Subject: Tensioning bearing for the tail pulley of our belt conveyors

Hello,

We build belt conveyors for quarries and farms. The belt stretches in service, and our fitters lose hours at the tail end. We need a take-up bearing unit complete with its frame: a bearing that holds one end of the pulley shaft and can be moved along the frame to tighten the belt. Each conveyor takes two, and we need 2,000 units a year.

The shaft is plain, 50 mm h7. Each unit bolts to the flat, continuous top of a side beam through two M20 holes 830 mm apart, from above. The shaft's centre may sit at most 120 mm above the beam. The unit may be 1,000 mm long and 240 mm high, and one person must be able to lift it, so 25 kg at most. We need at least 450 mm of take-up.

The belt pulls on the pulley with up to 7 kN, not always evenly between the two sides. That must not bend anything for good. Pulley and shaft weigh 80 kg. The shaft turns at up to 300 rpm, and we expect 20,000 hours from the bearing.

One fitter sets the belt with a 300 mm spanner and no more than 150 N of hand force, to within 1 mm, and the setting must then stay by itself. The two sides are never set quite equally, so the bearing must accept a shaft that is 1.5 degrees out of line.

The conveyors stand outdoors in dust, mud and rain, from -10 to +50 °C. The bearing must take grease from an ordinary gun without dismantling. A worn bearing must be replaceable by one of standard dimensions, with the frame's base left on the beam.

This is a middle-priced product. Cost matters, but a stopped conveyor costs us more than a good bearing.

Regards,
Purchasing, conveyor division

The designer's answer:

## What the belt does to one unit

Half of 7 kN is 3.5 kN. I add 20% for an uneven belt and design for 4.2 kN. The pulley adds 0.4 kN downward on each side.

At 300 rpm, 20,000 hours is 360 million turns. That needs a dynamic rating of 4.2 × ∛360 = 30 kN. The standard 50 mm insert, UC210 to ISO 9628, has 35 kN. Its spherical outside also answers the alignment and replacement requirements.

## Where the screw can lie

A screw suits the spanner and the fine setting. Its place decides the layout.

| Choice | Taken | Alternative | Why the alternative loses |
|---|---|---|---|
| Screw position | above the shaft, turning in place | level with the shaft, drawn out through an end post | 450 travel + 144 housing + 450 of projecting screw = 1,044 mm, over the limit before any posts |
| | | between rail and shaft | rail 44 + nut 28 + grooved seat 46.5 = 118.5 mm, which leaves 1.5 mm for iron under the 120 limit |
| Top of frame | one channel that ties the posts, covers the screw and guides the housing | a separate 40 mm tie channel above a screw cover | 212 + 40 = 252 mm; the limit is 240 |
| Channel size | 75 × 40 | 100 × 50 | adds 4 kg over 1.66 m, which takes 21.4 kg to 25.4 |
| Frame joint | top frame bolted to rail | all welded | traps the housing, so it could not be replaced |

The screw is held by a nut outside each post, so its loaded length is always in tension. A pushing screw would have a buckling load of only about 7.9 kN at the longest reach of 659 mm.

## Paying for the high screw: tipping

The screw lies 81 mm above the shaft, so the pull tips the housing. The flat of the feet ends 66 mm from the centre and the flat of the head 74 mm, which gives a base of 140 mm. Each way carries 4.2 × 81 / 140 = 2.4 kN at rest. While tightening, with friction of 0.2, this rises to 3.0 kN, and the screw pulls 4.2 + 0.2 × 2 × 3.0 = 5.4 kN.

The head clears the top channel by 1 mm, so the housing can rock slightly. The square travelling nut therefore floats in an open pocket with crowned end walls. It stays square to the screw, and the shaft's weight goes through the feet into the rail.

## Turning it by hand, and staying put

M16 × 2 moves the housing 0.33 mm for a sixth of a turn. Thread and washer friction at 0.2 give 5.4 kN × 4.1 mm = 22 N m, or 74 N on the spanner. I size the screw for 25 N m. Tension of 37 N/mm² and torsion of 51 N/mm² at the core combine to about 96 N/mm², low for S355.

The thread's lead angle is 2.5 degrees. Friction of 0.12 gives a friction angle of about 8 degrees, so the pull cannot turn the screw back.

A welded hexagon nut drives the screw. A pinned castle nut at the far end sets the end play to about 0.5 mm and absorbs the frame's tolerance.

## Posts that must bend and bolt flat

Each post is a U of 5 mm plate standing on the rail. Its cheeks run on down as flat tabs, each held by two M10 bolts. A notch 9.2 mm deep separates the bend from the tab and leaves 40.8 mm of cheek. While tightening, the top frame sees 5.4 − 0.6 = 4.8 kN. Shared by two posts with no help from the top corners, this gives 2.4 kN × 149 mm / 2,770 mm³ = 129 N/mm² at the notch. The top channel, taken as simply supported, sees 3.0 kN × 770 / 4 / 4,470 mm³ = 129 N/mm². S235 yields at 235.

Spacer tubes round the bolts keep the rail's flanges from being drawn together. Two foot plates and a centre strap, all 4 mm thick, carry the rail on the beam.

## Keeping mud out and letting grease through

Ten 12.7 mm balls run on a 70 mm circle. On each side a rubber lip leans outward, so spent grease lifts it. Outside it a pressed slinger turns with the shaft, 0.5 mm clear of the outer ring.

Grease enters at the nipple and passes a groove 4 mm wide round the seat, then a 1.5 mm hole in the outer ring. At 2 degrees of swivel the hole moves 1.6 mm, so its centre stays over the groove. A stop pin in a loading slot limits the ring's creep to 33 degrees.

The insert enters edgewise through two slots at the seat's rear, 29 mm wide for a 24 mm ring. This avoids a split housing. The slots lie at 60 degrees, clear of the belt's pull and the shaft's weight.

## Materials and processes at 2,000 a year

| Piece | Material | Process | What it asks of the shape |
|---|---|---|---|
| Rail, top channel | S235 | sawn channel, drilled or bevelled | one stock section |
| Posts | S235 | laser cut and bent | 4 mm inside radius, notches past the bend |
| Feet, strap | S235 | laser cut | one thickness |
| Spacers | S235 | sawn tube | ends mitred 5 degrees |
| Screw | S355 | bright bar, die-cut thread | weldable steel |
| Travelling nut | C45 | sawn square bar, drilled, tapped | stock section |
| Housing | cast iron | sand cast, milled, turned | 1 degree draft, fillets, machining stock |
| Bearing rings | 100Cr6 | turned, hardened, ground | holes made before hardening |
| Cage halves, slingers | DC01 | pressed | shallow forms, even thickness |
| Cage rivets | C10C | cold headed | stems smaller than the wire |
| Seals | NBR on DC01 cores | moulded | lip edge clear of the parting line |

Balls, bolts, nuts, washers, pins, set screws and the elbow grease nipple are bought in standard sizes.

## Building it up

1. Push the inner ring aside in the outer ring, feed in the balls and space them. Rivet the cage, grease, and fit seals, slingers and stop pin.
2. Swing the insert into the housing. Fit set screws and nipple.
3. Weld spacers, feet and strap to the rail, and posts to the top channel. Paint both.
4. Feed the screw through the posts and travelling nut, set the end play and pin the castle nut.
5. Stand the housing on the rail, lower the top frame so that the nut drops into its pocket, and bolt up.

## Check against the brief

| Target | Verdict |
|---|---|
| Shaft 50 h7; M20 holes 830 apart | met, 50 mm bore; 22 mm holes at 830 |
| Shaft centre ≤ 120 mm | met, 109 |
| Length ≤ 1,000, height ≤ 240 mm | met, 890 and 212 |
| Mass ≤ 25 kg | met, about 21.4 kg; the two channels are 11.5 |
| Take-up ≥ 450 mm | met, 537 between the posts' stops |
| No lasting bend at 7 kN | to be tested; about 130 N/mm² estimated in the posts' notches and top channel; the post's web round the screw hole must still be calculated |
| 20,000 h at 300 rpm | met by rating: (35/4.2)³ million turns = 32,000 h |
| ≤ 150 N on the spanner | to be tested; 74 N estimated with greased ways |
| Set within 1 mm, setting stays | step met, 0.33 mm for a sixth of a turn; staying not yet shown: the thread is self-locking, but slip at the post bolts must be worked out and vibration tested |
| 1.5 degrees out of line | met, 2 degrees |
| Greasing in place | to be tested; the nipple points up with 52 mm of room under the housing's head, and at the drive-end stop it stands between the post's cheeks |
| Dust, mud, rain, -10 to +50 °C | to be tested |
| Standard bearing, base stays on beam | met; four bolts free the top frame |
| Middle price | not costed; needs an estimate at 2,000 a year |

These weak spots stay open:
- Paint on the ways will wear off, so they rely on grease. A regreasing interval has to be set.
- The loaded post's bolts may settle once. With 1 mm of play in each 11 mm hole, that can upset the setting; the clamping must be proved by calculation, or the holes made closer.
- The top channel is open below, so it stops falling dirt but not splashes. If mud fouls the screw in the test, the travelling nut needs wipers.
- The mounting holes have no sleeves, so the M20 bolts need plate washers that reach over the rail's flanges. These aren't in the model yet and must be sized and added.

design.py (build123d, millimetres) builds the pieces and their assembly, and ends with product, the parts list, where each made piece names the folder of its shop programs. Its other words: bodies: what moves as one, the first standing still; joins: how the copies of a body hold; joints: a tree, each at 0 in the pose drawn; stops: copies that meet at the end of a range; couples: gears, screws, belts and cables; order: each copy with the way it comes from, and how far; show: about six seconds of the product at work; stands: false if it is held, hung or bolted down; mounted: what a wall, door or bench holds; part_of: the larger machine; carries: the load of its use; yearly: how many are made in a year; spec: the ratings, loads, sizes and flows of such a product; turn: leaves its place by turning; aside: pushed off its place meanwhile; fills: oil, gas, sand, potting or vacuum in a vessel, not drawn; tolerances: datums, sizes and fits that matter, by piece.

FILE: design.py
"""Take-up bearing unit, size 210: a self-aligning ball bearing that a covered screw moves along a channel frame."""
from functools import cache
from math import asin, cos, degrees, radians, sin, tan

from build123d import *


# Frame
CHANNEL_W, CHANNEL_H, CHANNEL_T, FLANGE_T = 75, 40, 5, 7  # rolled channel to JIS G 3192
FLANGE_SLOPE, CHANNEL_ROOT, CHANNEL_TOE = 5, 8, 4
EDGE_BREAK = 0.5  # on the channels' sawn ends and the mounting holes
RAIL_L = 890
MOUNT_PITCH, MOUNT_D = 830, 22  # M20 bolts go down through rail and foot, on plate washers
PAD_T, FOOT_L, STRAP_L = 4, 85, 80
RAIL_TOP = PAD_T + CHANNEL_H
FRAME_H = 212
POST_X, POST_W = 390, 50  # outer face, cheek
POST_T, POST_R = 5, 4  # plate, and the tightest inside radius that it bears
POST_GAP = CHANNEL_W + 0.5  # the bends are set to each lot of channel; at the top the welds bridge the gap
POST_H = FRAME_H - RAIL_TOP
SEAM_R = 4.5  # each post's welded top is dressed round; the beads down the cheeks are left off
NOTCH_DEPTH = POST_R + POST_T + 0.2  # the notch over each flat bolt tab reaches just past the bend
NOTCH_R, NOTCH_SLOPE, TAB_R = 3, 25, 1.5
COVER_L, COVER_BEVEL = 2 * (POST_X - POST_T), 2.5  # bevels that clear the posts' bends, under the welds
BOLT_X, BOLT_Z = (350, 376), 22  # through bolts of class 8.8
BOLT_D, BOLT_L, BOLT_HOLE, BOLT_AF, BOLT_HEAD, BOLT_NUT = 10, 100, 11, 16, 6.4, 8.4
SPACER_D, SPACER_T = 20, 3  # a tube round each bolt, sawn to suit the lot, props the rail's flanges
SPACER_L = CHANNEL_W - 2 * FLANGE_T - (2 * (BOLT_Z - PAD_T) - CHANNEL_H + CHANNEL_T) * tan(radians(FLANGE_SLOPE))
FRAME_WASHER, WASHER_SLIT = (10.2, 18.1, 2.2), 1  # spring lock washer DIN 127 B

# Screw drive, ISO metric M16
SCREW_D, PITCH, SCREW_Z, SCREW_HOLE, SCREW_CHAMFER = 16, 2, 190, 17, 1
SCREW_L, SCREW_TAIL = 816, -409  # it ends inside the drive nut, where the weld fills the mouth
NUT_AF, NUT_H, SCREW_TURN = 24, 14.8, 55  # hexagon to ISO 4032
CASTLE_H, CASTLE_HEX, CASTLE_D, CASTLE_SLOT = 13, 7, 22, 4.5  # the left nut, DIN 979
THRUST_WASHER = (17, 30, 3)
END_PLAY = 0.5  # set by the castle nut, in sixths of a turn
NUT_X = POST_X + THRUST_WASHER[2] + END_PLAY / 2
PIN_D, PIN_BORE, PIN_X = 4, 2.4, -404
BLOCK_W, BLOCK_L = 28, 24  # travelling nut

# Insert UC210 (ISO 9628): z along the shaft, from the ball plane
BORE, LAND_D, INNER_W, INNER_REAR, INNER_CHAMFER = 50, 62.5, 51.6, 19, 1
INNER_FRONT = INNER_W - INNER_REAR
OUTER_D, OUTER_W, RECESS_D, SWIVEL = 90, 24, 80.5, 2
SHOULDER_D, RECESS_Z, SNAP_D, SNAP_R = 78, 8, 81.3, 0.5  # each seal snaps into a groove
BALLS, BALL_D, BALL_CIRCLE = 10, 12.7, 70
BALL_PLACES = list(PolarLocations(BALL_CIRCLE / 2, BALLS))
RACE_R, RADIAL_PLAY = 6.5, 0.02
INNER_RACE = (BALL_CIRCLE - BALL_D) / 2 + RACE_R  # centres of the grooves' arcs
OUTER_RACE = (BALL_CIRCLE + BALL_D + RADIAL_PLAY) / 2 - RACE_R
FEED_D, FEED_Z = 1.5, 6.4  # grease hole
STOP_D, STOP_BORE, STOP_L, STOP_TIP, STOP_Z, STOP_ANGLE = 3, 1.8, 4, 45.8, -6.5, 70  # stop pin, in a loading slot
STOP_PLACE = Rot(Z=STOP_ANGLE) * Pos(STOP_TIP - STOP_L, 0, STOP_Z) * Rot(Y=90)
SET_D, SET_PITCH, SET_L, SET_Z, SET_ANGLES = 8, 1, 8, INNER_FRONT - 9, (35, 155)
SET_PLACES = [Rot(Z=a) * Pos(BORE / 2 + SET_L, 0, SET_Z) * Rot(Y=90) for a in SET_ANGLES]
CAGE_T, CAGE_W, CAGE_POCKET, CAGE_BEND = 0.8, 6.5, 6.55, 1
CAGE_GAP, STAY_D = 6, 3  # shouldered rivets hold the halves apart, so that the pockets are shallow enough to press
RIVET_D, RIVET_HOLE, RIVET_HEAD_D, RIVET_HEAD_H = 1.8, 1.9, 2.7, 0.9
RIVET_PLACES = list(PolarLocations(BALL_CIRCLE / 2, BALLS, 180 / BALLS))
CORE_D, CORE_BORE, CORE_T = 79, 66.5, 0.5
SEAL_T, SEAL_RIM, SEAL_LEAD, SEAL_SQUEEZE = 1.5, 2, 0.5, 0.25
LIP_R, LIP_RISE, LIP_TIP, LIP_HEEL = LAND_D / 2 - SEAL_SQUEEZE, 1.3, 0.6, 0.9  # a lip at 45 degrees
SLINGER_D, SLINGER_T, SLINGER_H, SLINGER_R, SLINGER_Z = 79.5, 0.6, 3.2, 0.6, 14
SLINGER_BORE, SLINGER_BAND = LAND_D - 0.1, [-0.05, 0.04]  # press fit; the collar is sized in a restrike, so that its widest bore still grips

# Housing: x along the rail, y along the shaft, from the bearing's centre
CENTRE_H, HOUSING_X = 65, -20
CENTRE = (HOUSING_X, 0, RAIL_TOP + CENTRE_H)
INSERT = Pos(CENTRE) * Rot(X=90)
DRAFT, EDGE_R, ROOT_R = 1, 2, 3
BODY_R, BODY_L, BODY_W, BODY_LOW = 63, 114, 36, -62
HEAD_L, HEAD_W, HEAD_LOW = 126, 41, 48.5
HEAD_TOP = FRAME_H - CHANNEL_T - RAIL_TOP - CENTRE_H - 1  # milled; it bears under the top channel when the pull tips it
CAST_STOCK = 2.5
SKID_L, SKID_LOW = 160, 64  # the head runs on inside the top channel
RAMP_L, RAMP_ANGLE = 6, 15  # cast lead-ins at both ends of the slide and the head
EAR_L, EAR_W, EAR_LOW, EAR_BEVEL = 48, 56, 66, 6  # runs between the top channel's flanges, clear of their roots
SHOE_IN, SHOE_OUT, SHOE_W, SHOE_T, LUG_H = 26, 72, 96, 11, 10
SHOE_ROOT, SHOE_FLARE, SHOE_RISE, SHOE_R, SWEEP_R, BLEND_R = -34, 13, 4.5, 4, 10, 18
SLIDE_W = CHANNEL_W + 2
HOLLOW_W, HOLLOW_R, HOLLOW_LOW, HOLLOW_TOP = 18, BODY_R - 0.5, 17, HEAD_LOW - 0.5
SEAT_D, THROAT_D, MOUTH_D = OUTER_D + 0.03, 87.5, 95  # sphere 90 H7
SEAT_W = OUTER_W
SLOT_W, SLOT_L, SLOT_ANGLE = 29, 94, 60  # loading slots at the rear, clear of the belt's pull and the shaft's weight
BOSS_L, BOSS_H, BOSS_RAMP = 143, 29, 12
GROOVE_Y, GROOVE_W, GROOVE_D = -FEED_Z, 4, 93  # grease groove
PORT_Y, PORT_D, PORT_PITCH, PORT_DEPTH, PORT_CORE, PORT_DRILLED = -5, 6.35, 0.907, 8, 5.5, 11  # 1/4-28 UNF
DUCT_D, DUCT_DEPTH = 3, 20
NIPPLE_AF, NIPPLE_HEX, NIPPLE_L, NIPPLE_UP, NIPPLE_HEAD, NIPPLE_THREAD = 8, 4, 16, 12, 6.5, 5
SCREW_UP = SCREW_Z - RAIL_TOP - CENTRE_H
POCKET_L, POCKET_W, POCKET_LOW = BLOCK_L + 2, BLOCK_W + 2 * EDGE_R, SCREW_UP - BLOCK_W / 2 - 2
TROUGH_W, CROWN_R = 20, 150

ON_BASE = (Align.CENTER, Align.CENTER, Align.MIN)
HANGING = (Align.CENTER, Align.CENTER, Align.MAX)


def channel_section():
    """Its back is up, at 0."""
    inside, lean = CHANNEL_W / 2 - FLANGE_T, (CHANNEL_H - CHANNEL_T) / 2 * tan(radians(FLANGE_SLOPE))
    root, toe = (inside - lean, -CHANNEL_T), (inside + lean, -CHANNEL_H)
    with BuildSketch() as section:
        Polygon((0, 0), (0, -CHANNEL_T), root, toe, (CHANNEL_W / 2, -CHANNEL_H), (CHANNEL_W / 2, 0), align=None)
        for corner, radius in ((root, CHANNEL_ROOT), (toe, CHANNEL_TOE)):
            fillet(section.vertices().sort_by_distance(corner)[0], radius)
        mirror(about=Plane.YZ)
    return section.sketch


def channel(length):
    with BuildPart() as bar:
        extrude(Plane.YZ * channel_section(), amount=length / 2, both=True)
        chamfer(bar.faces().filter_by(Axis.X).edges(), EDGE_BREAK)
    return bar.part


def make_rail():
    with BuildPart() as rail:
        add(channel(RAIL_L))
        with GridLocations(MOUNT_PITCH, 0, 2, 1):
            CounterSinkHole(MOUNT_D / 2, MOUNT_D / 2 + EDGE_BREAK, counter_sink_angle=90)
        with Locations(Plane.XZ), Locations(*[(end * x, BOLT_Z - RAIL_TOP) for end in (1, -1) for x in BOLT_X]):
            Hole(BOLT_HOLE / 2)
    return rail.part


def make_foot():
    with BuildPart() as foot:
        with BuildSketch():
            with Locations(((RAIL_L - MOUNT_PITCH - FOOT_L) / 2, 0)):
                Rectangle(FOOT_L, CHANNEL_W)
            Circle(MOUNT_D / 2, mode=Mode.SUBTRACT)
        extrude(amount=PAD_T)
    return foot.part


def make_strap():
    with BuildPart() as strap:
        Box(STRAP_L, CHANNEL_W, PAD_T, align=ON_BASE)
    return strap.part


def make_spacer():
    """Its ends are mitred to the slope of the flanges."""
    with BuildPart() as spacer:
        add(washer(SPACER_D - 2 * SPACER_T, SPACER_D, SPACER_L))
        split(bisect_by=Plane.XY.offset(SPACER_L / 2).rotated((-FLANGE_SLOPE, 0, 0)), keep=Keep.BOTTOM)
        mirror(about=Plane.XY)
    return spacer.part


def make_top_channel():
    """Its corners are bevelled to nest in the posts' bends."""
    with BuildPart() as cover:
        add(channel(COVER_L))
        with BuildSketch() as plan:
            Rectangle(COVER_L, CHANNEL_W)
            chamfer(plan.vertices(), COVER_BEVEL)
        extrude(amount=-CHANNEL_H, mode=Mode.INTERSECT)
    return cover.part


def post_tab():
    """The flat end of a cheek, below its notch: the web's outside is x = 0, and the rail's top y = 0."""
    with BuildSketch() as tab:
        with BuildLine():
            root = CenterArc((NOTCH_R - NOTCH_DEPTH, -NOTCH_R), NOTCH_R, 90, 180 - NOTCH_SLOPE)
            slope = PolarLine(root @ 1, -(root @ 1).X, -NOTCH_SLOPE, length_mode=LengthMode.HORIZONTAL)
            Polyline(slope @ 1, (0, -CHANNEL_H), (-POST_W, -CHANNEL_H), (-POST_W, 0), root @ 0)
        make_face()
        fillet(tab.vertices().group_by(Axis.X)[-1], TAB_R)
        with Locations(*[(x - POST_X, BOLT_Z - RAIL_TOP) for x in BOLT_X]):
            Circle(BOLT_HOLE / 2, mode=Mode.SUBTRACT)
    return tab.sketch


def make_post():
    """A U whose web stands on the rail at z = 0, with its outside at x = 0; the cheeks run on down as flat tabs."""
    with BuildPart() as post:
        with BuildSketch() as outside:
            Rectangle(POST_W, POST_GAP + 2 * POST_T, align=(Align.MAX, Align.CENTER))
            fillet(outside.vertices().group_by(Axis.X)[-1], POST_R + POST_T)
        extrude(amount=POST_H)
        fillet(post.edges().group_by(Axis.Z)[-1].sort_by(Axis.X)[1:], SEAM_R)
        with BuildSketch() as inside:
            with Locations((-POST_T, 0)):
                Rectangle(POST_W, POST_GAP, align=(Align.MAX, Align.CENTER))
            fillet(inside.vertices().group_by(Axis.X)[-1], POST_R)
        extrude(amount=POST_H, mode=Mode.SUBTRACT)
        with BuildSketch(Plane.XZ.offset(POST_GAP / 2), Plane.XZ.offset(-POST_GAP / 2 - POST_T)):
            add(post_tab())
        extrude(amount=POST_T)
        with Locations(Plane.YZ), Locations((0, SCREW_Z - RAIL_TOP)):
            Hole(SCREW_HOLE / 2)
    return post.part


def make_adjusting_screw():
    with BuildPart() as screw:
        with Locations((0, 0, SCREW_TAIL)):
            Cylinder(SCREW_D / 2, SCREW_L, align=ON_BASE)
        chamfer(screw.edges().filter_by(GeomType.CIRCLE), SCREW_CHAMFER)
        with Locations(Plane.XZ), Locations((0, PIN_X)):
            Hole(PIN_D / 2)
    return screw.part


def hexagon(flats, height, bore=0):
    """A nut or head on z = 0, its corners chamfered at 30 degrees."""
    rise = flats / 10 * tan(radians(30))
    with BuildPart() as nut:
        with BuildSketch():
            RegularPolygon(flats / 2, 6, major_radius=False)
        extrude(amount=height)
        with BuildSketch(Plane.XZ):
            Polygon((bore / 2, 0), (0.49 * flats, 0), (0.59 * flats, rise), (0.59 * flats, height - rise),
                    (0.49 * flats, height), (bore / 2, height), align=None)
        revolve(mode=Mode.INTERSECT)
    return nut.part


def make_castle_nut():
    with BuildPart() as nut:
        add([hexagon(NUT_AF, CASTLE_HEX, SCREW_D), washer(SCREW_D, CASTLE_D, CASTLE_H)])
        with Locations((0, 0, CASTLE_HEX)), PolarLocations(SCREW_D / 2, 6):
            Box(SCREW_D / 2, CASTLE_SLOT, CASTLE_H, align=ON_BASE, mode=Mode.SUBTRACT)
    return nut.part


def make_travelling_nut():
    with BuildPart() as nut:
        Box(BLOCK_W, BLOCK_W, BLOCK_L)
        Hole(SCREW_D / 2)
    return nut.part


def pad(outline, depth):
    """An outline raised from the parting toward -y, with draft and a rounded edge."""
    with BuildPart() as block:
        with BuildSketch(Plane.XZ):
            add(outline)
        extrude(amount=depth, taper=DRAFT)
        fillet(block.faces().sort_by(Axis.Y)[0].edges(), EDGE_R)
    return block.part


def shoe():
    """One of the housing's four feet, sweeping up into the side and the face of the body."""
    top, low, side, face = SHOE_T - CENTRE_H, -CENTRE_H - LUG_H, BODY_L / 2, BODY_W / 2
    with BuildPart() as foot:
        with BuildSketch(Plane.XZ) as front:
            Polygon((SHOE_IN, SHOE_ROOT), (SHOE_IN, low), (SHOE_OUT, low), (SHOE_OUT, top - SHOE_R),
                    (SHOE_OUT - SHOE_FLARE, top - SHOE_R + SHOE_FLARE), (side - 1, SHOE_ROOT), align=None)
            fillet(front.vertices().group_by(Axis.Y)[-2], BLEND_R)
            fillet(front.vertices().filter_by(lambda v: v.Y < top), SHOE_R)
        extrude(amount=SHOE_W / 2 + 1, taper=DRAFT)
        with BuildSketch(Plane.YZ) as end:
            Polygon((0, SHOE_ROOT + 1), (1 - face, SHOE_ROOT + 1), (-face - EDGE_R, top + SHOE_RISE),
                    (-SHOE_W / 2, top), (-SHOE_W / 2, low - 1), (0, low - 1), align=None)
            fillet(end.vertices().group_by(Axis.Y)[2], SWEEP_R)
            fillet(end.vertices().group_by(Axis.Y)[1], SHOE_R)
        extrude(amount=SHOE_OUT + 1, mode=Mode.INTERSECT)
        skin = [e for f in foot.faces() if f.normal_at().Y < -0.1 for e in f.edges()]
        fillet([e for e in skin if skin.count(e) == 1 and e.center().Z < SHOE_ROOT - 1], EDGE_R)
    return foot.part


def head():
    """Half of the housing's head, with the ear that runs inside the top channel."""
    with BuildSketch() as outline:
        with Locations((0, HEAD_TOP)):
            Rectangle(HEAD_L, 2 * (HEAD_TOP - HEAD_LOW))
            Rectangle(SKID_L, 2 * (HEAD_TOP - SKID_LOW))
        fillet(outline.vertices(), SHOE_R)
    with BuildSketch() as ear, Locations((0, HEAD_TOP)):
        RectangleRounded(EAR_L, 2 * (HEAD_TOP - EAR_LOW), SHOE_R)
    ramps = [Pos(end * (SKID_L / 2 - RAMP_L), 0, HEAD_TOP) * Rot(DRAFT, end * RAMP_ANGLE, 0) for end in (1, -1)]
    with BuildPart() as half:
        add([pad(outline.sketch, HEAD_W / 2), pad(ear.sketch, EAR_W / 2)])
        fillet(half.faces().filter_by(Plane.XZ).sort_by(Axis.Y)[1].inner_wires()[0].edges(), ROOT_R)
        for top in (Pos(Z=HEAD_TOP + CAST_STOCK) * Rot(X=DRAFT), Pos(0, EAR_BEVEL - EAR_W / 2, HEAD_TOP) * Rot(X=45), *ramps):
            split(bisect_by=Plane(top), keep=Keep.BOTTOM)
    return half.part


@cache
def housing_blank():
    """The outside of the casting, parted at y = 0."""
    with BuildSketch() as body:
        Circle(BODY_R)
        Rectangle(2 * SHOE_OUT, 2 * HEAD_LOW, mode=Mode.INTERSECT)
        with Locations((0, BODY_LOW)):
            RectangleRounded(BODY_L, EAR_LOW - BODY_LOW, SHOE_R, align=(Align.CENTER, Align.MIN))
        fillet(body.vertices().filter_by_position(Axis.Y, -HEAD_LOW, HEAD_LOW), BLEND_R)
    with BuildPart() as bosses:  # the lathe's jaws grip them
        with BuildSketch():
            Polygon((0, 0), (BOSS_L / 2 - BOSS_RAMP, 0), (BOSS_L / 2, BOSS_RAMP), (BOSS_L / 2, BODY_W / 2), (0, BODY_W / 2), align=None)
            mirror(about=Plane.YZ)
        extrude(amount=BOSS_H / 2, both=True)
        fillet(bosses.edges().filter_by(lambda e: e.center().Y > 1), EDGE_R)
    with BuildPart() as blank:
        add(shoe())
        mirror(about=Plane.YZ)
        add([pad(body.sketch, BODY_W / 2), head()])
        mirror(about=Plane.XZ)
        add(bosses.part)
    return blank.part


def seat_room(throat):
    """The cored opening: a mouth in each face, and the two loading slots at the rear."""
    with BuildPart() as room:
        with BuildSketch() as section:
            Polygon((0, 0), (throat / 2, 0), (throat / 2, SEAT_W / 2), (MOUTH_D / 2, SEAT_W / 2),
                    (MOUTH_D / 2, BODY_W), (0, BODY_W), align=None)
            fillet(section.vertices().group_by(Axis.X)[-1].sort_by(Axis.Y)[0], ROOT_R)
            mirror(about=Plane.XZ)
        revolve(axis=Axis.Y)
        with BuildSketch(Plane.XZ):
            RectangleRounded(SLOT_L, SLOT_W, EDGE_R, rotation=SLOT_ANGLE)
        extrude(amount=-BODY_W)
    return room.part


def nut_room():
    """The cored trough of the screw, and the nut's pocket; its end walls are crowned, so the nut stays square when the housing tips."""
    with BuildPart() as room:
        with BuildSketch(Plane.XZ):
            with Locations((0, POCKET_LOW)):
                Rectangle(2 * POCKET_L, 2 * TROUGH_W, align=(Align.CENTER, Align.MIN))
            with Locations((0, SCREW_UP)), GridLocations(POCKET_L + 2 * CROWN_R, 0, 2, 1):
                Circle(CROWN_R, mode=Mode.SUBTRACT)
        extrude(amount=POCKET_W / 2, both=True)
        fillet(room.edges(), EDGE_R)
        with BuildSketch(Plane.YZ), Locations((0, SCREW_UP + TROUGH_W / 2)):
            SlotCenterToCenter(TROUGH_W, TROUGH_W, rotation=90)
        extrude(amount=SKID_L / 2 + TROUGH_W, both=True)
    return room.part


def slide_mouths():
    """The cored flare at each end of the slide, into which its milled faces run out."""
    slope = tan(radians(RAMP_ANGLE))
    with BuildPart() as room:
        for grow in (-CAST_STOCK, CAST_STOCK):
            with BuildSketch(Plane.YZ.offset(SHOE_OUT - RAMP_L + grow / slope)), Locations((0, grow - CENTRE_H)):
                Rectangle(SLIDE_W + 2 * grow, 2 * LUG_H, align=(Align.CENTER, Align.MAX))
        loft()
        mirror(about=Plane.YZ)
    return room.part


def side_hollows():
    """The cored hollows under the head, where the ring shows between two ribs."""
    with BuildPart() as room:
        with BuildSketch(Plane.XZ) as hollow:
            with Locations((0, HOLLOW_LOW)):
                Rectangle(SHOE_OUT, HOLLOW_TOP - HOLLOW_LOW, align=Align.MIN)
            Circle(HOLLOW_R, mode=Mode.SUBTRACT)
            fillet(hollow.vertices().sort_by(Axis.X)[0], SHOE_R)
            mirror(about=Plane.YZ)
        extrude(amount=HOLLOW_W / 2, both=True)
        fillet(room.edges().filter_by(Plane.XZ), EDGE_R)
    return room.part


@cache
def make_housing():
    blank = housing_blank()
    with BuildPart() as housing:
        add(blank)
        for room in (seat_room(THROAT_D), nut_room(), side_hollows(), slide_mouths()):
            add(room, mode=Mode.SUBTRACT)
        with Locations((0, 0, -CENTRE_H)):
            Box(3 * SHOE_OUT, SLIDE_W, 2 * LUG_H, align=HANGING, mode=Mode.SUBTRACT)
        split(bisect_by=Plane.XY.offset(HEAD_TOP), keep=Keep.BOTTOM)
        Sphere(SEAT_D / 2, rotation=(90, 0, 90), mode=Mode.SUBTRACT)
        with Locations((0, GROOVE_Y, 0)):
            Cylinder(GROOVE_D / 2, GROOVE_W, rotation=(90, 0, 90), mode=Mode.SUBTRACT)
        with Locations(Plane.YZ.offset(BODY_R)), Locations((PORT_Y, 0)):
            for d, depth in ((PORT_D, PORT_DEPTH), (PORT_CORE, PORT_DRILLED), (DUCT_D, DUCT_DEPTH)):
                Cylinder(d / 2, depth, align=HANGING, mode=Mode.SUBTRACT)
    return housing.part


def make_outer_ring():
    with BuildPart() as ring:
        with BuildSketch(Plane.XZ) as section:
            Circle(OUTER_D / 2)
            with Locations((SHOULDER_D / 2, 0)):
                Rectangle(OUTER_D, OUTER_W, align=(Align.MIN, Align.CENTER), mode=Mode.INTERSECT)
            with GridLocations(0, OUTER_W + 2 * RECESS_Z, 1, 2):
                Rectangle(RECESS_D, OUTER_W, mode=Mode.SUBTRACT)
            with GridLocations(0, 2 * RECESS_Z + SEAL_RIM, 1, 2):
                Rectangle(SNAP_D, SEAL_RIM, mode=Mode.SUBTRACT)
            fillet([section.vertices().sort_by_distance((SNAP_D / 2, z, 0))[0] for z in (RECESS_Z, -RECESS_Z)], SNAP_R)
            with Locations((OUTER_RACE, 0)):
                Circle(RACE_R, mode=Mode.SUBTRACT)
        revolve()
        with Locations(Plane.XZ.offset(-OUTER_D / 2)), Locations((0, FEED_Z)):
            Hole(FEED_D / 2, depth=BALL_D)
        with Locations(STOP_PLACE):
            Cylinder(STOP_D / 2, STOP_L, align=ON_BASE, mode=Mode.SUBTRACT)
    return ring.part


def make_inner_ring():
    with BuildPart() as ring:
        with BuildSketch(Plane.XZ) as section:
            with Locations((BORE / 2, -INNER_REAR)):
                Rectangle((LAND_D - BORE) / 2, INNER_W, align=Align.MIN)
            chamfer(section.vertices(), INNER_CHAMFER)
            with Locations((INNER_RACE, 0)):
                Circle(RACE_R, mode=Mode.SUBTRACT)
        revolve()
        with Locations(*SET_PLACES):
            Hole(SET_D / 2, depth=2 * SET_L)
    return ring.part


def cage_form(rise):
    """A disc with a dome over each ball: the cage's inside at rise 0, its outside at CAGE_T."""
    reach, flat = CAGE_POCKET + CAGE_T + CAGE_BEND, CAGE_GAP / 2 + rise
    with BuildPart() as dome:
        with BuildSketch(Plane.XZ) as section:
            Circle(CAGE_POCKET + rise)
            with Locations((0, flat)):
                Rectangle(2 * reach, BALL_D, align=(Align.CENTER, Align.MAX))
            fillet(section.vertices().filter_by(lambda v: abs(v.X) < reach - 1), CAGE_BEND + CAGE_T - rise)
            split(bisect_by=Plane.YZ)
        revolve()
    with BuildPart() as form:
        with Locations((0, 0, flat)):
            Cylinder(BALL_CIRCLE / 2 + 2 * reach, 2 * reach, align=HANGING)
        with Locations(*BALL_PLACES):
            add(dome.part)
    return form.part


def make_cage_half():
    """A ribbon that cups one side of each ball, 11% longer than the ball circle; z = 0 is the ball plane."""
    with BuildPart() as cage:
        with BuildSketch():
            Circle((BALL_CIRCLE + CAGE_W) / 2)
            Circle((BALL_CIRCLE - CAGE_W) / 2, mode=Mode.SUBTRACT)
        extrude(amount=BALL_D)
        add(cage_form(CAGE_T), mode=Mode.INTERSECT)
        add(cage_form(0), mode=Mode.SUBTRACT)
        with Locations(*RIVET_PLACES):
            Hole(RIVET_HOLE / 2)
    return cage.part


def washer(bore, outside, thickness):
    with BuildPart() as ring:
        Cylinder(outside / 2, thickness, align=ON_BASE)
        Hole(bore / 2)
    return ring.part


def make_seal_core():
    return washer(CORE_BORE, CORE_D, CORE_T)


def make_seal():
    """Its rim is squeezed in the outer ring's groove; its lip leans outward on the inner ring, so spent grease lifts it."""
    rim, heel = SNAP_D / 2 + SEAL_SQUEEZE, LIP_R + LIP_RISE
    with BuildPart() as seal:
        with BuildSketch(Plane.XZ):
            Polygon((LIP_R, LIP_RISE), (heel, 0), (rim - SEAL_LEAD, 0), (rim, SEAL_LEAD), (rim, SEAL_RIM), (rim - SEAL_T, SEAL_RIM),
                    (rim - SEAL_RIM, SEAL_T), (CORE_BORE / 2 + SEAL_LEAD, SEAL_T), (CORE_BORE / 2, LIP_HEEL),
                    (heel + 2 * LIP_TIP - LIP_HEEL, LIP_HEEL), (LIP_R + LIP_TIP, LIP_RISE + LIP_TIP), align=None)
        revolve()
        add(make_seal_core(), mode=Mode.SUBTRACT)
    return seal.part


def slinger_form(inset, depth):
    """A ring with rounded shoulders under z = 0: the slinger's outside at inset 0, its inside at SLINGER_T."""
    with BuildPart() as form:
        with BuildSketch(Plane.XZ) as section:
            with Locations((SLINGER_BORE / 2 + inset, -inset)):
                Rectangle((SLINGER_D - SLINGER_BORE) / 2 - 2 * inset, depth, align=(Align.MIN, Align.MAX))
            fillet(section.vertices().group_by(Axis.Y)[-1], SLINGER_R + SLINGER_T - inset)
        revolve()
    return form.part


def make_slinger():
    """A cup: its collar grips the inner ring, and its rim runs inside the outer ring as a labyrinth."""
    with BuildPart() as slinger:
        add(slinger_form(0, SLINGER_H))
        add(slinger_form(SLINGER_T, SLINGER_H), mode=Mode.SUBTRACT)
    return slinger.part


def make_cage_rivet():
    """As set: a head clamps each cage half against the shoulder."""
    with BuildPart() as rivet:
        Cylinder(STAY_D / 2, CAGE_GAP / 2, align=ON_BASE)
        Cylinder(RIVET_D / 2, CAGE_GAP / 2 + CAGE_T, align=ON_BASE)
        with Locations((0, 0, CAGE_GAP / 2 + CAGE_T)):
            Cylinder(RIVET_HEAD_D / 2, RIVET_HEAD_H, align=ON_BASE)
        mirror(about=Plane.XY)
    return rivet.part


def make_set_screw():
    with BuildPart() as screw:
        Cylinder(SET_D / 2, SET_L, align=HANGING)
        chamfer(screw.edges().filter_by(GeomType.CIRCLE), 0.6 * SET_PITCH)
        with BuildSketch():
            RegularPolygon(SET_D / 4, 6, major_radius=False)
        extrude(amount=-SET_L / 2, mode=Mode.SUBTRACT)
    return screw.part


def make_frame_bolt():
    with BuildPart() as bolt:
        Cylinder(BOLT_D / 2, BOLT_L, align=HANGING)
        chamfer(bolt.edges().sort_by(Axis.Z)[0], 0.6)
        add(hexagon(BOLT_AF, BOLT_HEAD))
    return bolt.part


def make_frame_washer():
    """A split lock washer, pressed flat."""
    with BuildPart() as ring:
        add(washer(*FRAME_WASHER))
        Box(BOLT_AF, WASHER_SLIT, BOLT_D, align=(Align.MIN, Align.CENTER, Align.CENTER), mode=Mode.SUBTRACT)
    return ring.part


def make_grease_nipple():
    """An elbow, bought with its ball valve inside; its thread points to -z, and its head to +y."""
    elbow, head = NIPPLE_L - NIPPLE_AF / 2, NIPPLE_HEAD / 2
    with BuildPart() as nipple:
        Cylinder(NIPPLE_AF / 2 - 0.2, NIPPLE_L, align=ON_BASE)
        fillet(nipple.edges().sort_by(Axis.Z)[-1], 1)
        add(hexagon(NIPPLE_AF, NIPPLE_HEX), rotation=(0, 0, 30))
        Cylinder(PORT_D / 2, NIPPLE_THREAD, align=HANGING)
        with BuildSketch(Plane.XY.offset(elbow)) as stem:
            Polygon((0, 0), (head - 0.5, 0), (head - 0.5, NIPPLE_UP - 6), (head - 1, NIPPLE_UP - 4.5),
                    (head + 0.2, NIPPLE_UP - 2.5), (head - 1, NIPPLE_UP), (0, NIPPLE_UP), align=None)
            fillet(stem.vertices().sort_by(Axis.X)[-1], 1.5)
        revolve(axis=Axis((0, 0, elbow), (0, 1, 0)))
        with Locations((0, 0, elbow + 2)):
            Cylinder(DUCT_D / 2, NIPPLE_L + NIPPLE_THREAD, align=HANGING, mode=Mode.SUBTRACT)
        with Locations((0, 0, elbow)):
            Cylinder(DUCT_D / 3, NIPPLE_UP, rotation=(90, 0, 0), align=HANGING, mode=Mode.SUBTRACT)
    return nipple.part


if __name__ == "__main__":
    ends = [Rot(Z=0), Rot(Z=180)]
    screw_ends = [end * Pos(Z=SCREW_Z) * Rot(Y=90) for end in ends]
    screw = screw_ends[0] * Rot(Z=SCREW_TURN)
    faces = [Rot(X=0), Rot(X=180)]
    cheek = POST_GAP / 2 + POST_T
    bolts = [Pos(way * x, 0, BOLT_Z) * Rot(X=90) for way in (1, -1) for x in BOLT_X]
    foot, post, spacer, bolt = make_foot(), make_post(), make_spacer(), make_frame_bolt()
    cage, rivet, seal, slinger = make_cage_half(), make_cage_rivet(), make_seal(), make_slinger()
    assembly = Compound(children=[
        Pos(Z=RAIL_TOP) * make_rail(),  # Rail-1
        *[end * Pos(MOUNT_PITCH / 2, 0) * foot for end in ends],  # Foot
        Location() * make_strap(),  # Strap-1
        Pos(Z=FRAME_H) * make_top_channel(),  # Top channel-1
        *[end * Pos(POST_X, 0, RAIL_TOP) * post for end in ends],  # Post
        *[at * spacer for at in bolts],  # Spacer
        *[at * Pos(Z=-cheek) * Rot(X=180) * bolt for at in bolts],  # Frame bolt
        *[at * Pos(Z=cheek) * make_frame_washer() for at in bolts],  # Frame washer
        *[at * Pos(Z=cheek + FRAME_WASHER[2]) * hexagon(BOLT_AF, BOLT_NUT, BOLT_D) for at in bolts],  # Frame nut
        screw * make_adjusting_screw(),  # Adjusting screw-1
        *[end * Pos(Z=POST_X) * washer(*THRUST_WASHER) for end in screw_ends],  # Thrust washer
        screw * Pos(Z=NUT_X) * hexagon(NUT_AF, NUT_H, SCREW_D),  # Drive nut-1
        screw * Rot(X=180) * Pos(Z=NUT_X) * Rot(Z=30) * make_castle_nut(),  # Castle nut-1
        screw * Pos(0, CASTLE_D / 2, PIN_X) * Rot(X=90) * washer(PIN_BORE, PIN_D, CASTLE_D),  # Spring pin-1
        Pos(HOUSING_X, 0, SCREW_Z) * Rot(Y=90) * make_travelling_nut(),  # Travelling nut-1
        Pos(CENTRE) * make_housing(),  # Housing-1
        Pos(CENTRE) * Pos(BODY_R, PORT_Y) * Plane.YZ.location * make_grease_nipple(),  # Grease nipple-1
        INSERT * make_outer_ring(),  # Outer ring-1
        INSERT * STOP_PLACE * washer(STOP_BORE, STOP_D, STOP_L),  # Stop pin-1
        INSERT * make_inner_ring(),  # Inner ring-1
        *[INSERT * at * Sphere(BALL_D / 2) for at in BALL_PLACES],  # Ball
        *[INSERT * face * cage for face in faces],  # Cage half
        *[INSERT * at * rivet for at in RIVET_PLACES],  # Cage rivet
        *[INSERT * face * Pos(Z=RECESS_Z) * make_seal_core() for face in faces],  # Seal core
        *[INSERT * face * Pos(Z=RECESS_Z) * seal for face in faces],  # Seal
        *[INSERT * face * Pos(Z=SLINGER_Z) * slinger for face in faces],  # Slinger
        *[INSERT * at * make_set_screw() for at in SET_PLACES],  # Set screw
    ])


def copies(name, first, last):
    return [f"{name}-{n}" for n in range(first, last + 1)]


def made(folder, material, finish, **more):
    return {"folder": folder, "material": material, "finish": finish, **more}


def thread(male, d, pitch, start, end):
    return [{"male": male, "d": d, "pitch": pitch, "from": [0, 0, start], "to": [0, 0, end]}]


BALL_CENTRES = {f"Ball-{n}": list((INSERT * at).position) for n, at in enumerate(BALL_PLACES, 1)}
CAGE_RATIO = (1 - BALL_D / BALL_CIRCLE) / 2
BALL_RATIO = (CAGE_RATIO - 1) * (BALL_CIRCLE / BALL_D - 1)
ROLLING = {"friction": True, "planet": True}
REACH = POST_X - POST_W - SHOE_OUT + POST_GAP / 2 * tan(radians(DRAFT))  # until a foot meets a post
STROKE = [-REACH - HOUSING_X, REACH - HOUSING_X]
SLOT_WAY, SLOT_SIDE = (Vector(cos(radians(a)), 0, sin(radians(a))) for a in (SLOT_ANGLE, SLOT_ANGLE - 90))
CREEP = [SLOT_ANGLE - STOP_ANGLE + way * degrees(asin((SLOT_W - STOP_D) / 2 / STOP_TIP)) for way in (-1, 1)]  # until the stop pin meets
LOAD = 4200  # N, 12% of the insert's dynamic rating
RIGHT, LEFT, REAR, FRONT, UP, DOWN = [1, 0, 0], [-1, 0, 0], [0, 1, 0], [0, -1, 0], [0, 0, 1], [0, 0, -1]
STEEL, BLACK = "mild steel S235", "#26262a paint"

product = {
    "name": "Take-up bearing unit with channel frame",
    "yearly": 2000,
    "part_of": "belt conveyor",
    "pieces": {
        "Rail": made("rail", STEEL, BLACK),
        "Foot": made("foot", STEEL, BLACK),
        "Strap": made("strap", STEEL, BLACK),
        "Spacer": made("spacer", STEEL, BLACK),
        "Top channel": made("top_channel", STEEL, BLACK),
        "Post": made("post", STEEL, BLACK),
        "Adjusting screw": made("adjusting_screw", "structural steel S355", "blackened steel",
                                threads=thread(True, SCREW_D, PITCH, SCREW_TAIL, SCREW_TAIL + SCREW_L)),
        "Travelling nut": made("travelling_nut", "steel C45", "blackened steel",
                               threads=thread(False, SCREW_D, PITCH, -BLOCK_L / 2, BLOCK_L / 2)),
        "Housing": made("housing", "cast iron", "#587488 paint"),
        "Outer ring": made("outer_ring", "bearing steel 100Cr6", "ground steel"),
        "Inner ring": made("inner_ring", "bearing steel 100Cr6", "ground steel"),
        "Cage half": made("cage_half", "steel DC01", "steel"),
        "Cage rivet": made("cage_rivet", "cold-heading steel C10C", "steel", set=True),
        "Seal core": made("seal_core", "steel DC01", "steel"),
        "Seal": made("seal", "rubber NBR", "black rubber"),
        "Slinger": made("slinger", "steel DC01", "blackened steel"),
        "Ball": {"bought": f"BALL {BALL_D}"},
        # the cup points bite the conveyor's shaft; they are drawn flat
        "Set screw": {"bought": "fine-pitch cup-point set screw M8 x 1, 8 long", "material": "alloy steel 42CrMo4",
                      "finish": "blackened steel", "threads": thread(True, SET_D, SET_PITCH, 0, -SET_L)},
        "Grease nipple": {"bought": "grease nipple 1/4-28 UNF, 90 degree elbow", "material": "brass C360", "finish": "brass",
                          "threads": thread(True, PORT_D, PORT_PITCH, 0, -NIPPLE_THREAD)},
        "Frame bolt": {"bought": f"ISO4017 M{BOLT_D}x{BOLT_L}", "finish": "blackened steel"},
        "Frame washer": {"bought": f"lock washer DIN 127 B {BOLT_D}", "material": "spring steel", "finish": "blackened steel"},
        "Frame nut": {"bought": f"ISO4032 M{BOLT_D}", "finish": "blackened steel"},
        "Thrust washer": {"bought": f"ISO7089 M{SCREW_D}", "finish": "blackened steel"},
        "Drive nut": {"bought": f"ISO4032 M{SCREW_D}", "material": "cold-heading steel C10C", "finish": "blackened steel"},
        "Castle nut": {"bought": f"castle nut DIN 979 M{SCREW_D}", "material": "cold-heading steel C10C", "finish": "blackened steel",
                       "threads": thread(False, SCREW_D, PITCH, 0, CASTLE_H)},
        "Spring pin": {"bought": f"spring pin ISO 8752 {PIN_D} x {CASTLE_D}", "material": "spring steel", "finish": "blackened steel"},
        "Stop pin": {"bought": f"spring pin ISO 8752 {STOP_D} x {STOP_L}", "material": "spring steel", "finish": "blackened steel"},
    },
    "bodies": {
        "frame": ["Rail-1"],
        "screw": ["Adjusting screw-1", "Drive nut-1", "Castle nut-1", "Spring pin-1"],
        "housing": ["Housing-1", "Travelling nut-1", "Grease nipple-1"],  # the nut floats and rocks in its pocket
        "outer ring": ["Outer ring-1", "Stop pin-1", *copies("Seal", 1, 2), *copies("Seal core", 1, 2)],
        "cage": [*copies("Cage half", 1, 2), *copies("Cage rivet", 1, BALLS)],
        **{ball.lower(): [ball] for ball in BALL_CENTRES},
        "inner ring": ["Inner ring-1", *copies("Slinger", 1, 2), *copies("Set screw", 1, 2)],
    },
    "joins": [
        *[[plate, "Rail-1", "weld"] for plate in ("Foot-1", "Foot-2", "Strap-1")],  # MIG, inside the flanges
        *[[spacer, "Rail-1", "weld"] for spacer in copies("Spacer", 1, 4)],  # MIG tacks
        ["Drive nut-1", "Adjusting screw-1", "weld"],  # MIG plug weld, before both are blackened
        *[[post, "Top channel-1", "weld"] for post in copies("Post", 1, 2)],  # MIG: a seam round the top, fillets down both cheeks
        *[[rivet, half, "stake"] for rivet in copies("Cage rivet", 1, BALLS) for half in copies("Cage half", 1, 2)],
        # a slit pin grips by its own spring; it is drawn closed, at its hole's size
        ["Spring pin-1", "Adjusting screw-1", "press"], ["Stop pin-1", "Outer ring-1", "press"],
        *[join for n in (1, 2) for join in (
            [f"Seal-{n}", f"Seal core-{n}", "overmould"], [f"Seal-{n}", "Outer ring-1", "snap"],
            [f"Slinger-{n}", "Inner ring-1", "press"])],
    ],
    "joints": [
        {"name": "adjust", "type": "hinge", "on": "frame", "moves": "screw", "at": [0, 0, SCREW_Z], "axis": LEFT,
         "range": [360 * s / PITCH for s in STROKE]},
        {"name": "take-up", "type": "slide", "on": "frame", "moves": "housing", "at": [HOUSING_X, 0, RAIL_TOP], "axis": RIGHT, "range": STROKE},
        {"name": "align", "type": "ball", "on": "housing", "moves": "outer ring", "at": CENTRE, "axis": FRONT,
         "range": {"tilt": [-SWIVEL, SWIVEL], "lean": [-SWIVEL, SWIVEL], "turn": CREEP}},
        {"name": "shaft", "type": "hinge", "on": "outer ring", "moves": "inner ring", "at": CENTRE, "axis": FRONT},
        {"name": "cage", "type": "hinge", "on": "outer ring", "moves": "cage", "at": CENTRE, "axis": FRONT},
        *[{"name": ball.lower(), "type": "hinge", "on": "cage", "moves": ball.lower(), "at": at, "axis": FRONT}
          for ball, at in BALL_CENTRES.items()],
    ],
    "stops": [*[{"joint": "take-up", "at": at, "between": ["Housing-1", post]} for at, post in zip(STROKE, ("Post-2", "Post-1"))],
              *[{"joint": "align.turn", "at": at, "between": ["Stop pin-1", "Housing-1"]} for at in CREEP]],
    "couples": [
        {"follows": "take-up", "drive": "adjust", "ratio": PITCH / 360, "between": ["Travelling nut-1", "Adjusting screw-1"]},
        {"follows": "cage", "drive": "shaft", "ratio": CAGE_RATIO, "between": ["Ball-1", "Outer ring-1"], **ROLLING},
        *[{"follows": ball.lower(), "drive": "shaft", "ratio": BALL_RATIO, "between": [ball, "Inner ring-1"], **ROLLING}
          for ball in BALL_CENTRES],
    ],
    "order": [
        {"put": ["Rail-1"]},
        {"put": copies("Spacer", 1, 4), "from": DOWN, "travel": CHANNEL_H},
        {"put": ["Foot-1", "Foot-2", "Strap-1"], "from": DOWN, "travel": 20},
        {"group": "insert", "steps": [
            {"put": ["Outer ring-1"]},
            {"put": ["Inner ring-1"], "from": FRONT, "travel": 50},
            # all the balls go in at the wide side before the ring is centred and they are spaced
            *[{"put": [f"Ball-{n % BALLS + 1}"], "turn": {"at": CENTRE, "axis": FRONT, "angle": -n * 360 / BALLS},
               "aside": {"Inner ring-1": [(LAND_D - SHOULDER_D) / 2 + 0.1, 0, 0]}, "path": [[-BALL_D / 4, 0, 0], [0, -50, 0]]}
              for n in sorted(range(1 - BALLS // 2, BALLS // 2 + 1), key=abs, reverse=True)],
            {"put": ["Cage half-2"], "from": REAR, "travel": 30},
            {"put": copies("Cage rivet", 1, BALLS), "from": FRONT, "travel": 40},
            {"put": ["Cage half-1"], "from": FRONT, "travel": 40},  # then one stroke upsets both ends of all the rivets
            # grease goes in here, and each seal comes from the mould with its core in it
            *[step for n, way in ((1, FRONT), (2, REAR)) for step in (
                {"group": f"seal {n}", "steps": [{"put": [f"Seal core-{n}"]}, {"put": [f"Seal-{n}"], "from": way, "travel": 10}]},
                {"put": [f"@seal {n}"], "from": way, "travel": 30},
                {"put": [f"Slinger-{n}"], "from": way, "travel": 30})],  # until the press sleeve stops on the inner ring's end
            {"put": ["Stop pin-1"], "from": [cos(radians(STOP_ANGLE)), 0, sin(radians(STOP_ANGLE))], "travel": 10}]},
        {"group": "unit", "steps": [
            {"put": ["Housing-1"]},
            # edgewise through the loading slots, then swung square
            {"put": ["@insert"], "turn": {"at": CENTRE, "axis": list(-SLOT_WAY), "angle": 90},
             "path": [[0, 2.5, 0], list(SLOT_SIDE * 1.5 + (0, 5, 0)), [0, 90, 0]]},
            *[{"put": [f"Set screw-{n}"], "from": [cos(radians(a)), 0, sin(radians(a))], "travel": 15} for n, a in enumerate(SET_ANGLES, 1)],
            {"put": ["Grease nipple-1"], "from": RIGHT, "travel": 25}]},
        {"put": ["@unit"], "from": UP, "travel": 30},
        {"group": "screw", "steps": [{"put": ["Adjusting screw-1"]}, {"put": ["Drive nut-1"], "from": RIGHT, "travel": 25}]},
        {"group": "top frame", "steps": [
            {"put": ["Top channel-1"]},
            {"put": ["Post-1"], "from": RIGHT, "travel": 60},
            {"put": ["Post-2"], "from": LEFT, "travel": 60},
            {"put": ["Travelling nut-1"], "from": DOWN, "travel": 50},
            {"put": ["Thrust washer-1"], "from": RIGHT, "travel": 25},
            {"put": ["@screw"], "from": RIGHT, "travel": SCREW_L},
            {"put": ["Thrust washer-2"], "from": LEFT, "travel": 25},
            {"put": ["Castle nut-1"], "from": LEFT, "travel": 25},
            {"put": ["Spring pin-1"], "from": [0, cos(radians(SCREW_TURN)), sin(radians(SCREW_TURN))], "travel": 30}]},
        {"put": ["@top frame"], "from": UP, "travel": 220},  # screw, washers and both ways are greased
        *[{"put": copies(f"Frame {part}", 1, 4), "from": way, "travel": BOLT_L}
          for part, way in (("bolt", REAR), ("washer", FRONT), ("nut", FRONT))],
    ],
    "show": [
        {"move": {"adjust": 360 * 200 / PITCH}, "seconds": 1.5},
        {"move": {"shaft": 720}, "seconds": 2, "steady": True},
        {"move": {"adjust": -360 * 150 / PITCH}, "seconds": 2},
        {"move": {"adjust": 0}, "seconds": 1},
    ],
    "stands": False,
    "mounted": ["Foot-1", "Foot-2", "Strap-1"],  # the strap has no bolt, and only bears on the conveyor's beam
    "carries": [{"on": ["Inner ring-1"], "newtons": LOAD}],
    "fills": [{"in": "Outer ring-1", "of": "lithium grease", "litres": 0.007}],
    "tolerances": {"Slinger": {"features": [{"at": [SLINGER_BORE / 2, 0, SLINGER_T - SLINGER_H], "size": SLINGER_BAND}]}},
    "spec": {
        "size": [RAIL_L, None, FRAME_H],
        "mates": [["Rail-1", f"holes {MOUNT_PITCH}"], ["Inner ring-1", f"UC210 bore {BORE}"]],
        "work": [{"drive": "adjust", "by": "arm", "out": "take-up", "travel": 500, "newtons": LOAD}],
        "flows": [{"of": "grease", "in": [HOUSING_X + BODY_R + NIPPLE_L - NIPPLE_AF / 2, PORT_Y, CENTRE[2] + NIPPLE_UP - 1],
                   "out": [HOUSING_X, -FEED_Z, CENTRE[2] + SHOULDER_D / 2 + 1]}],
        "loads": [{"on": "Inner ring-1", "newtons": LOAD, "way": LEFT, "at": CENTRE}, {"joint": "adjust", "newton_metres": 25}],
    },
}
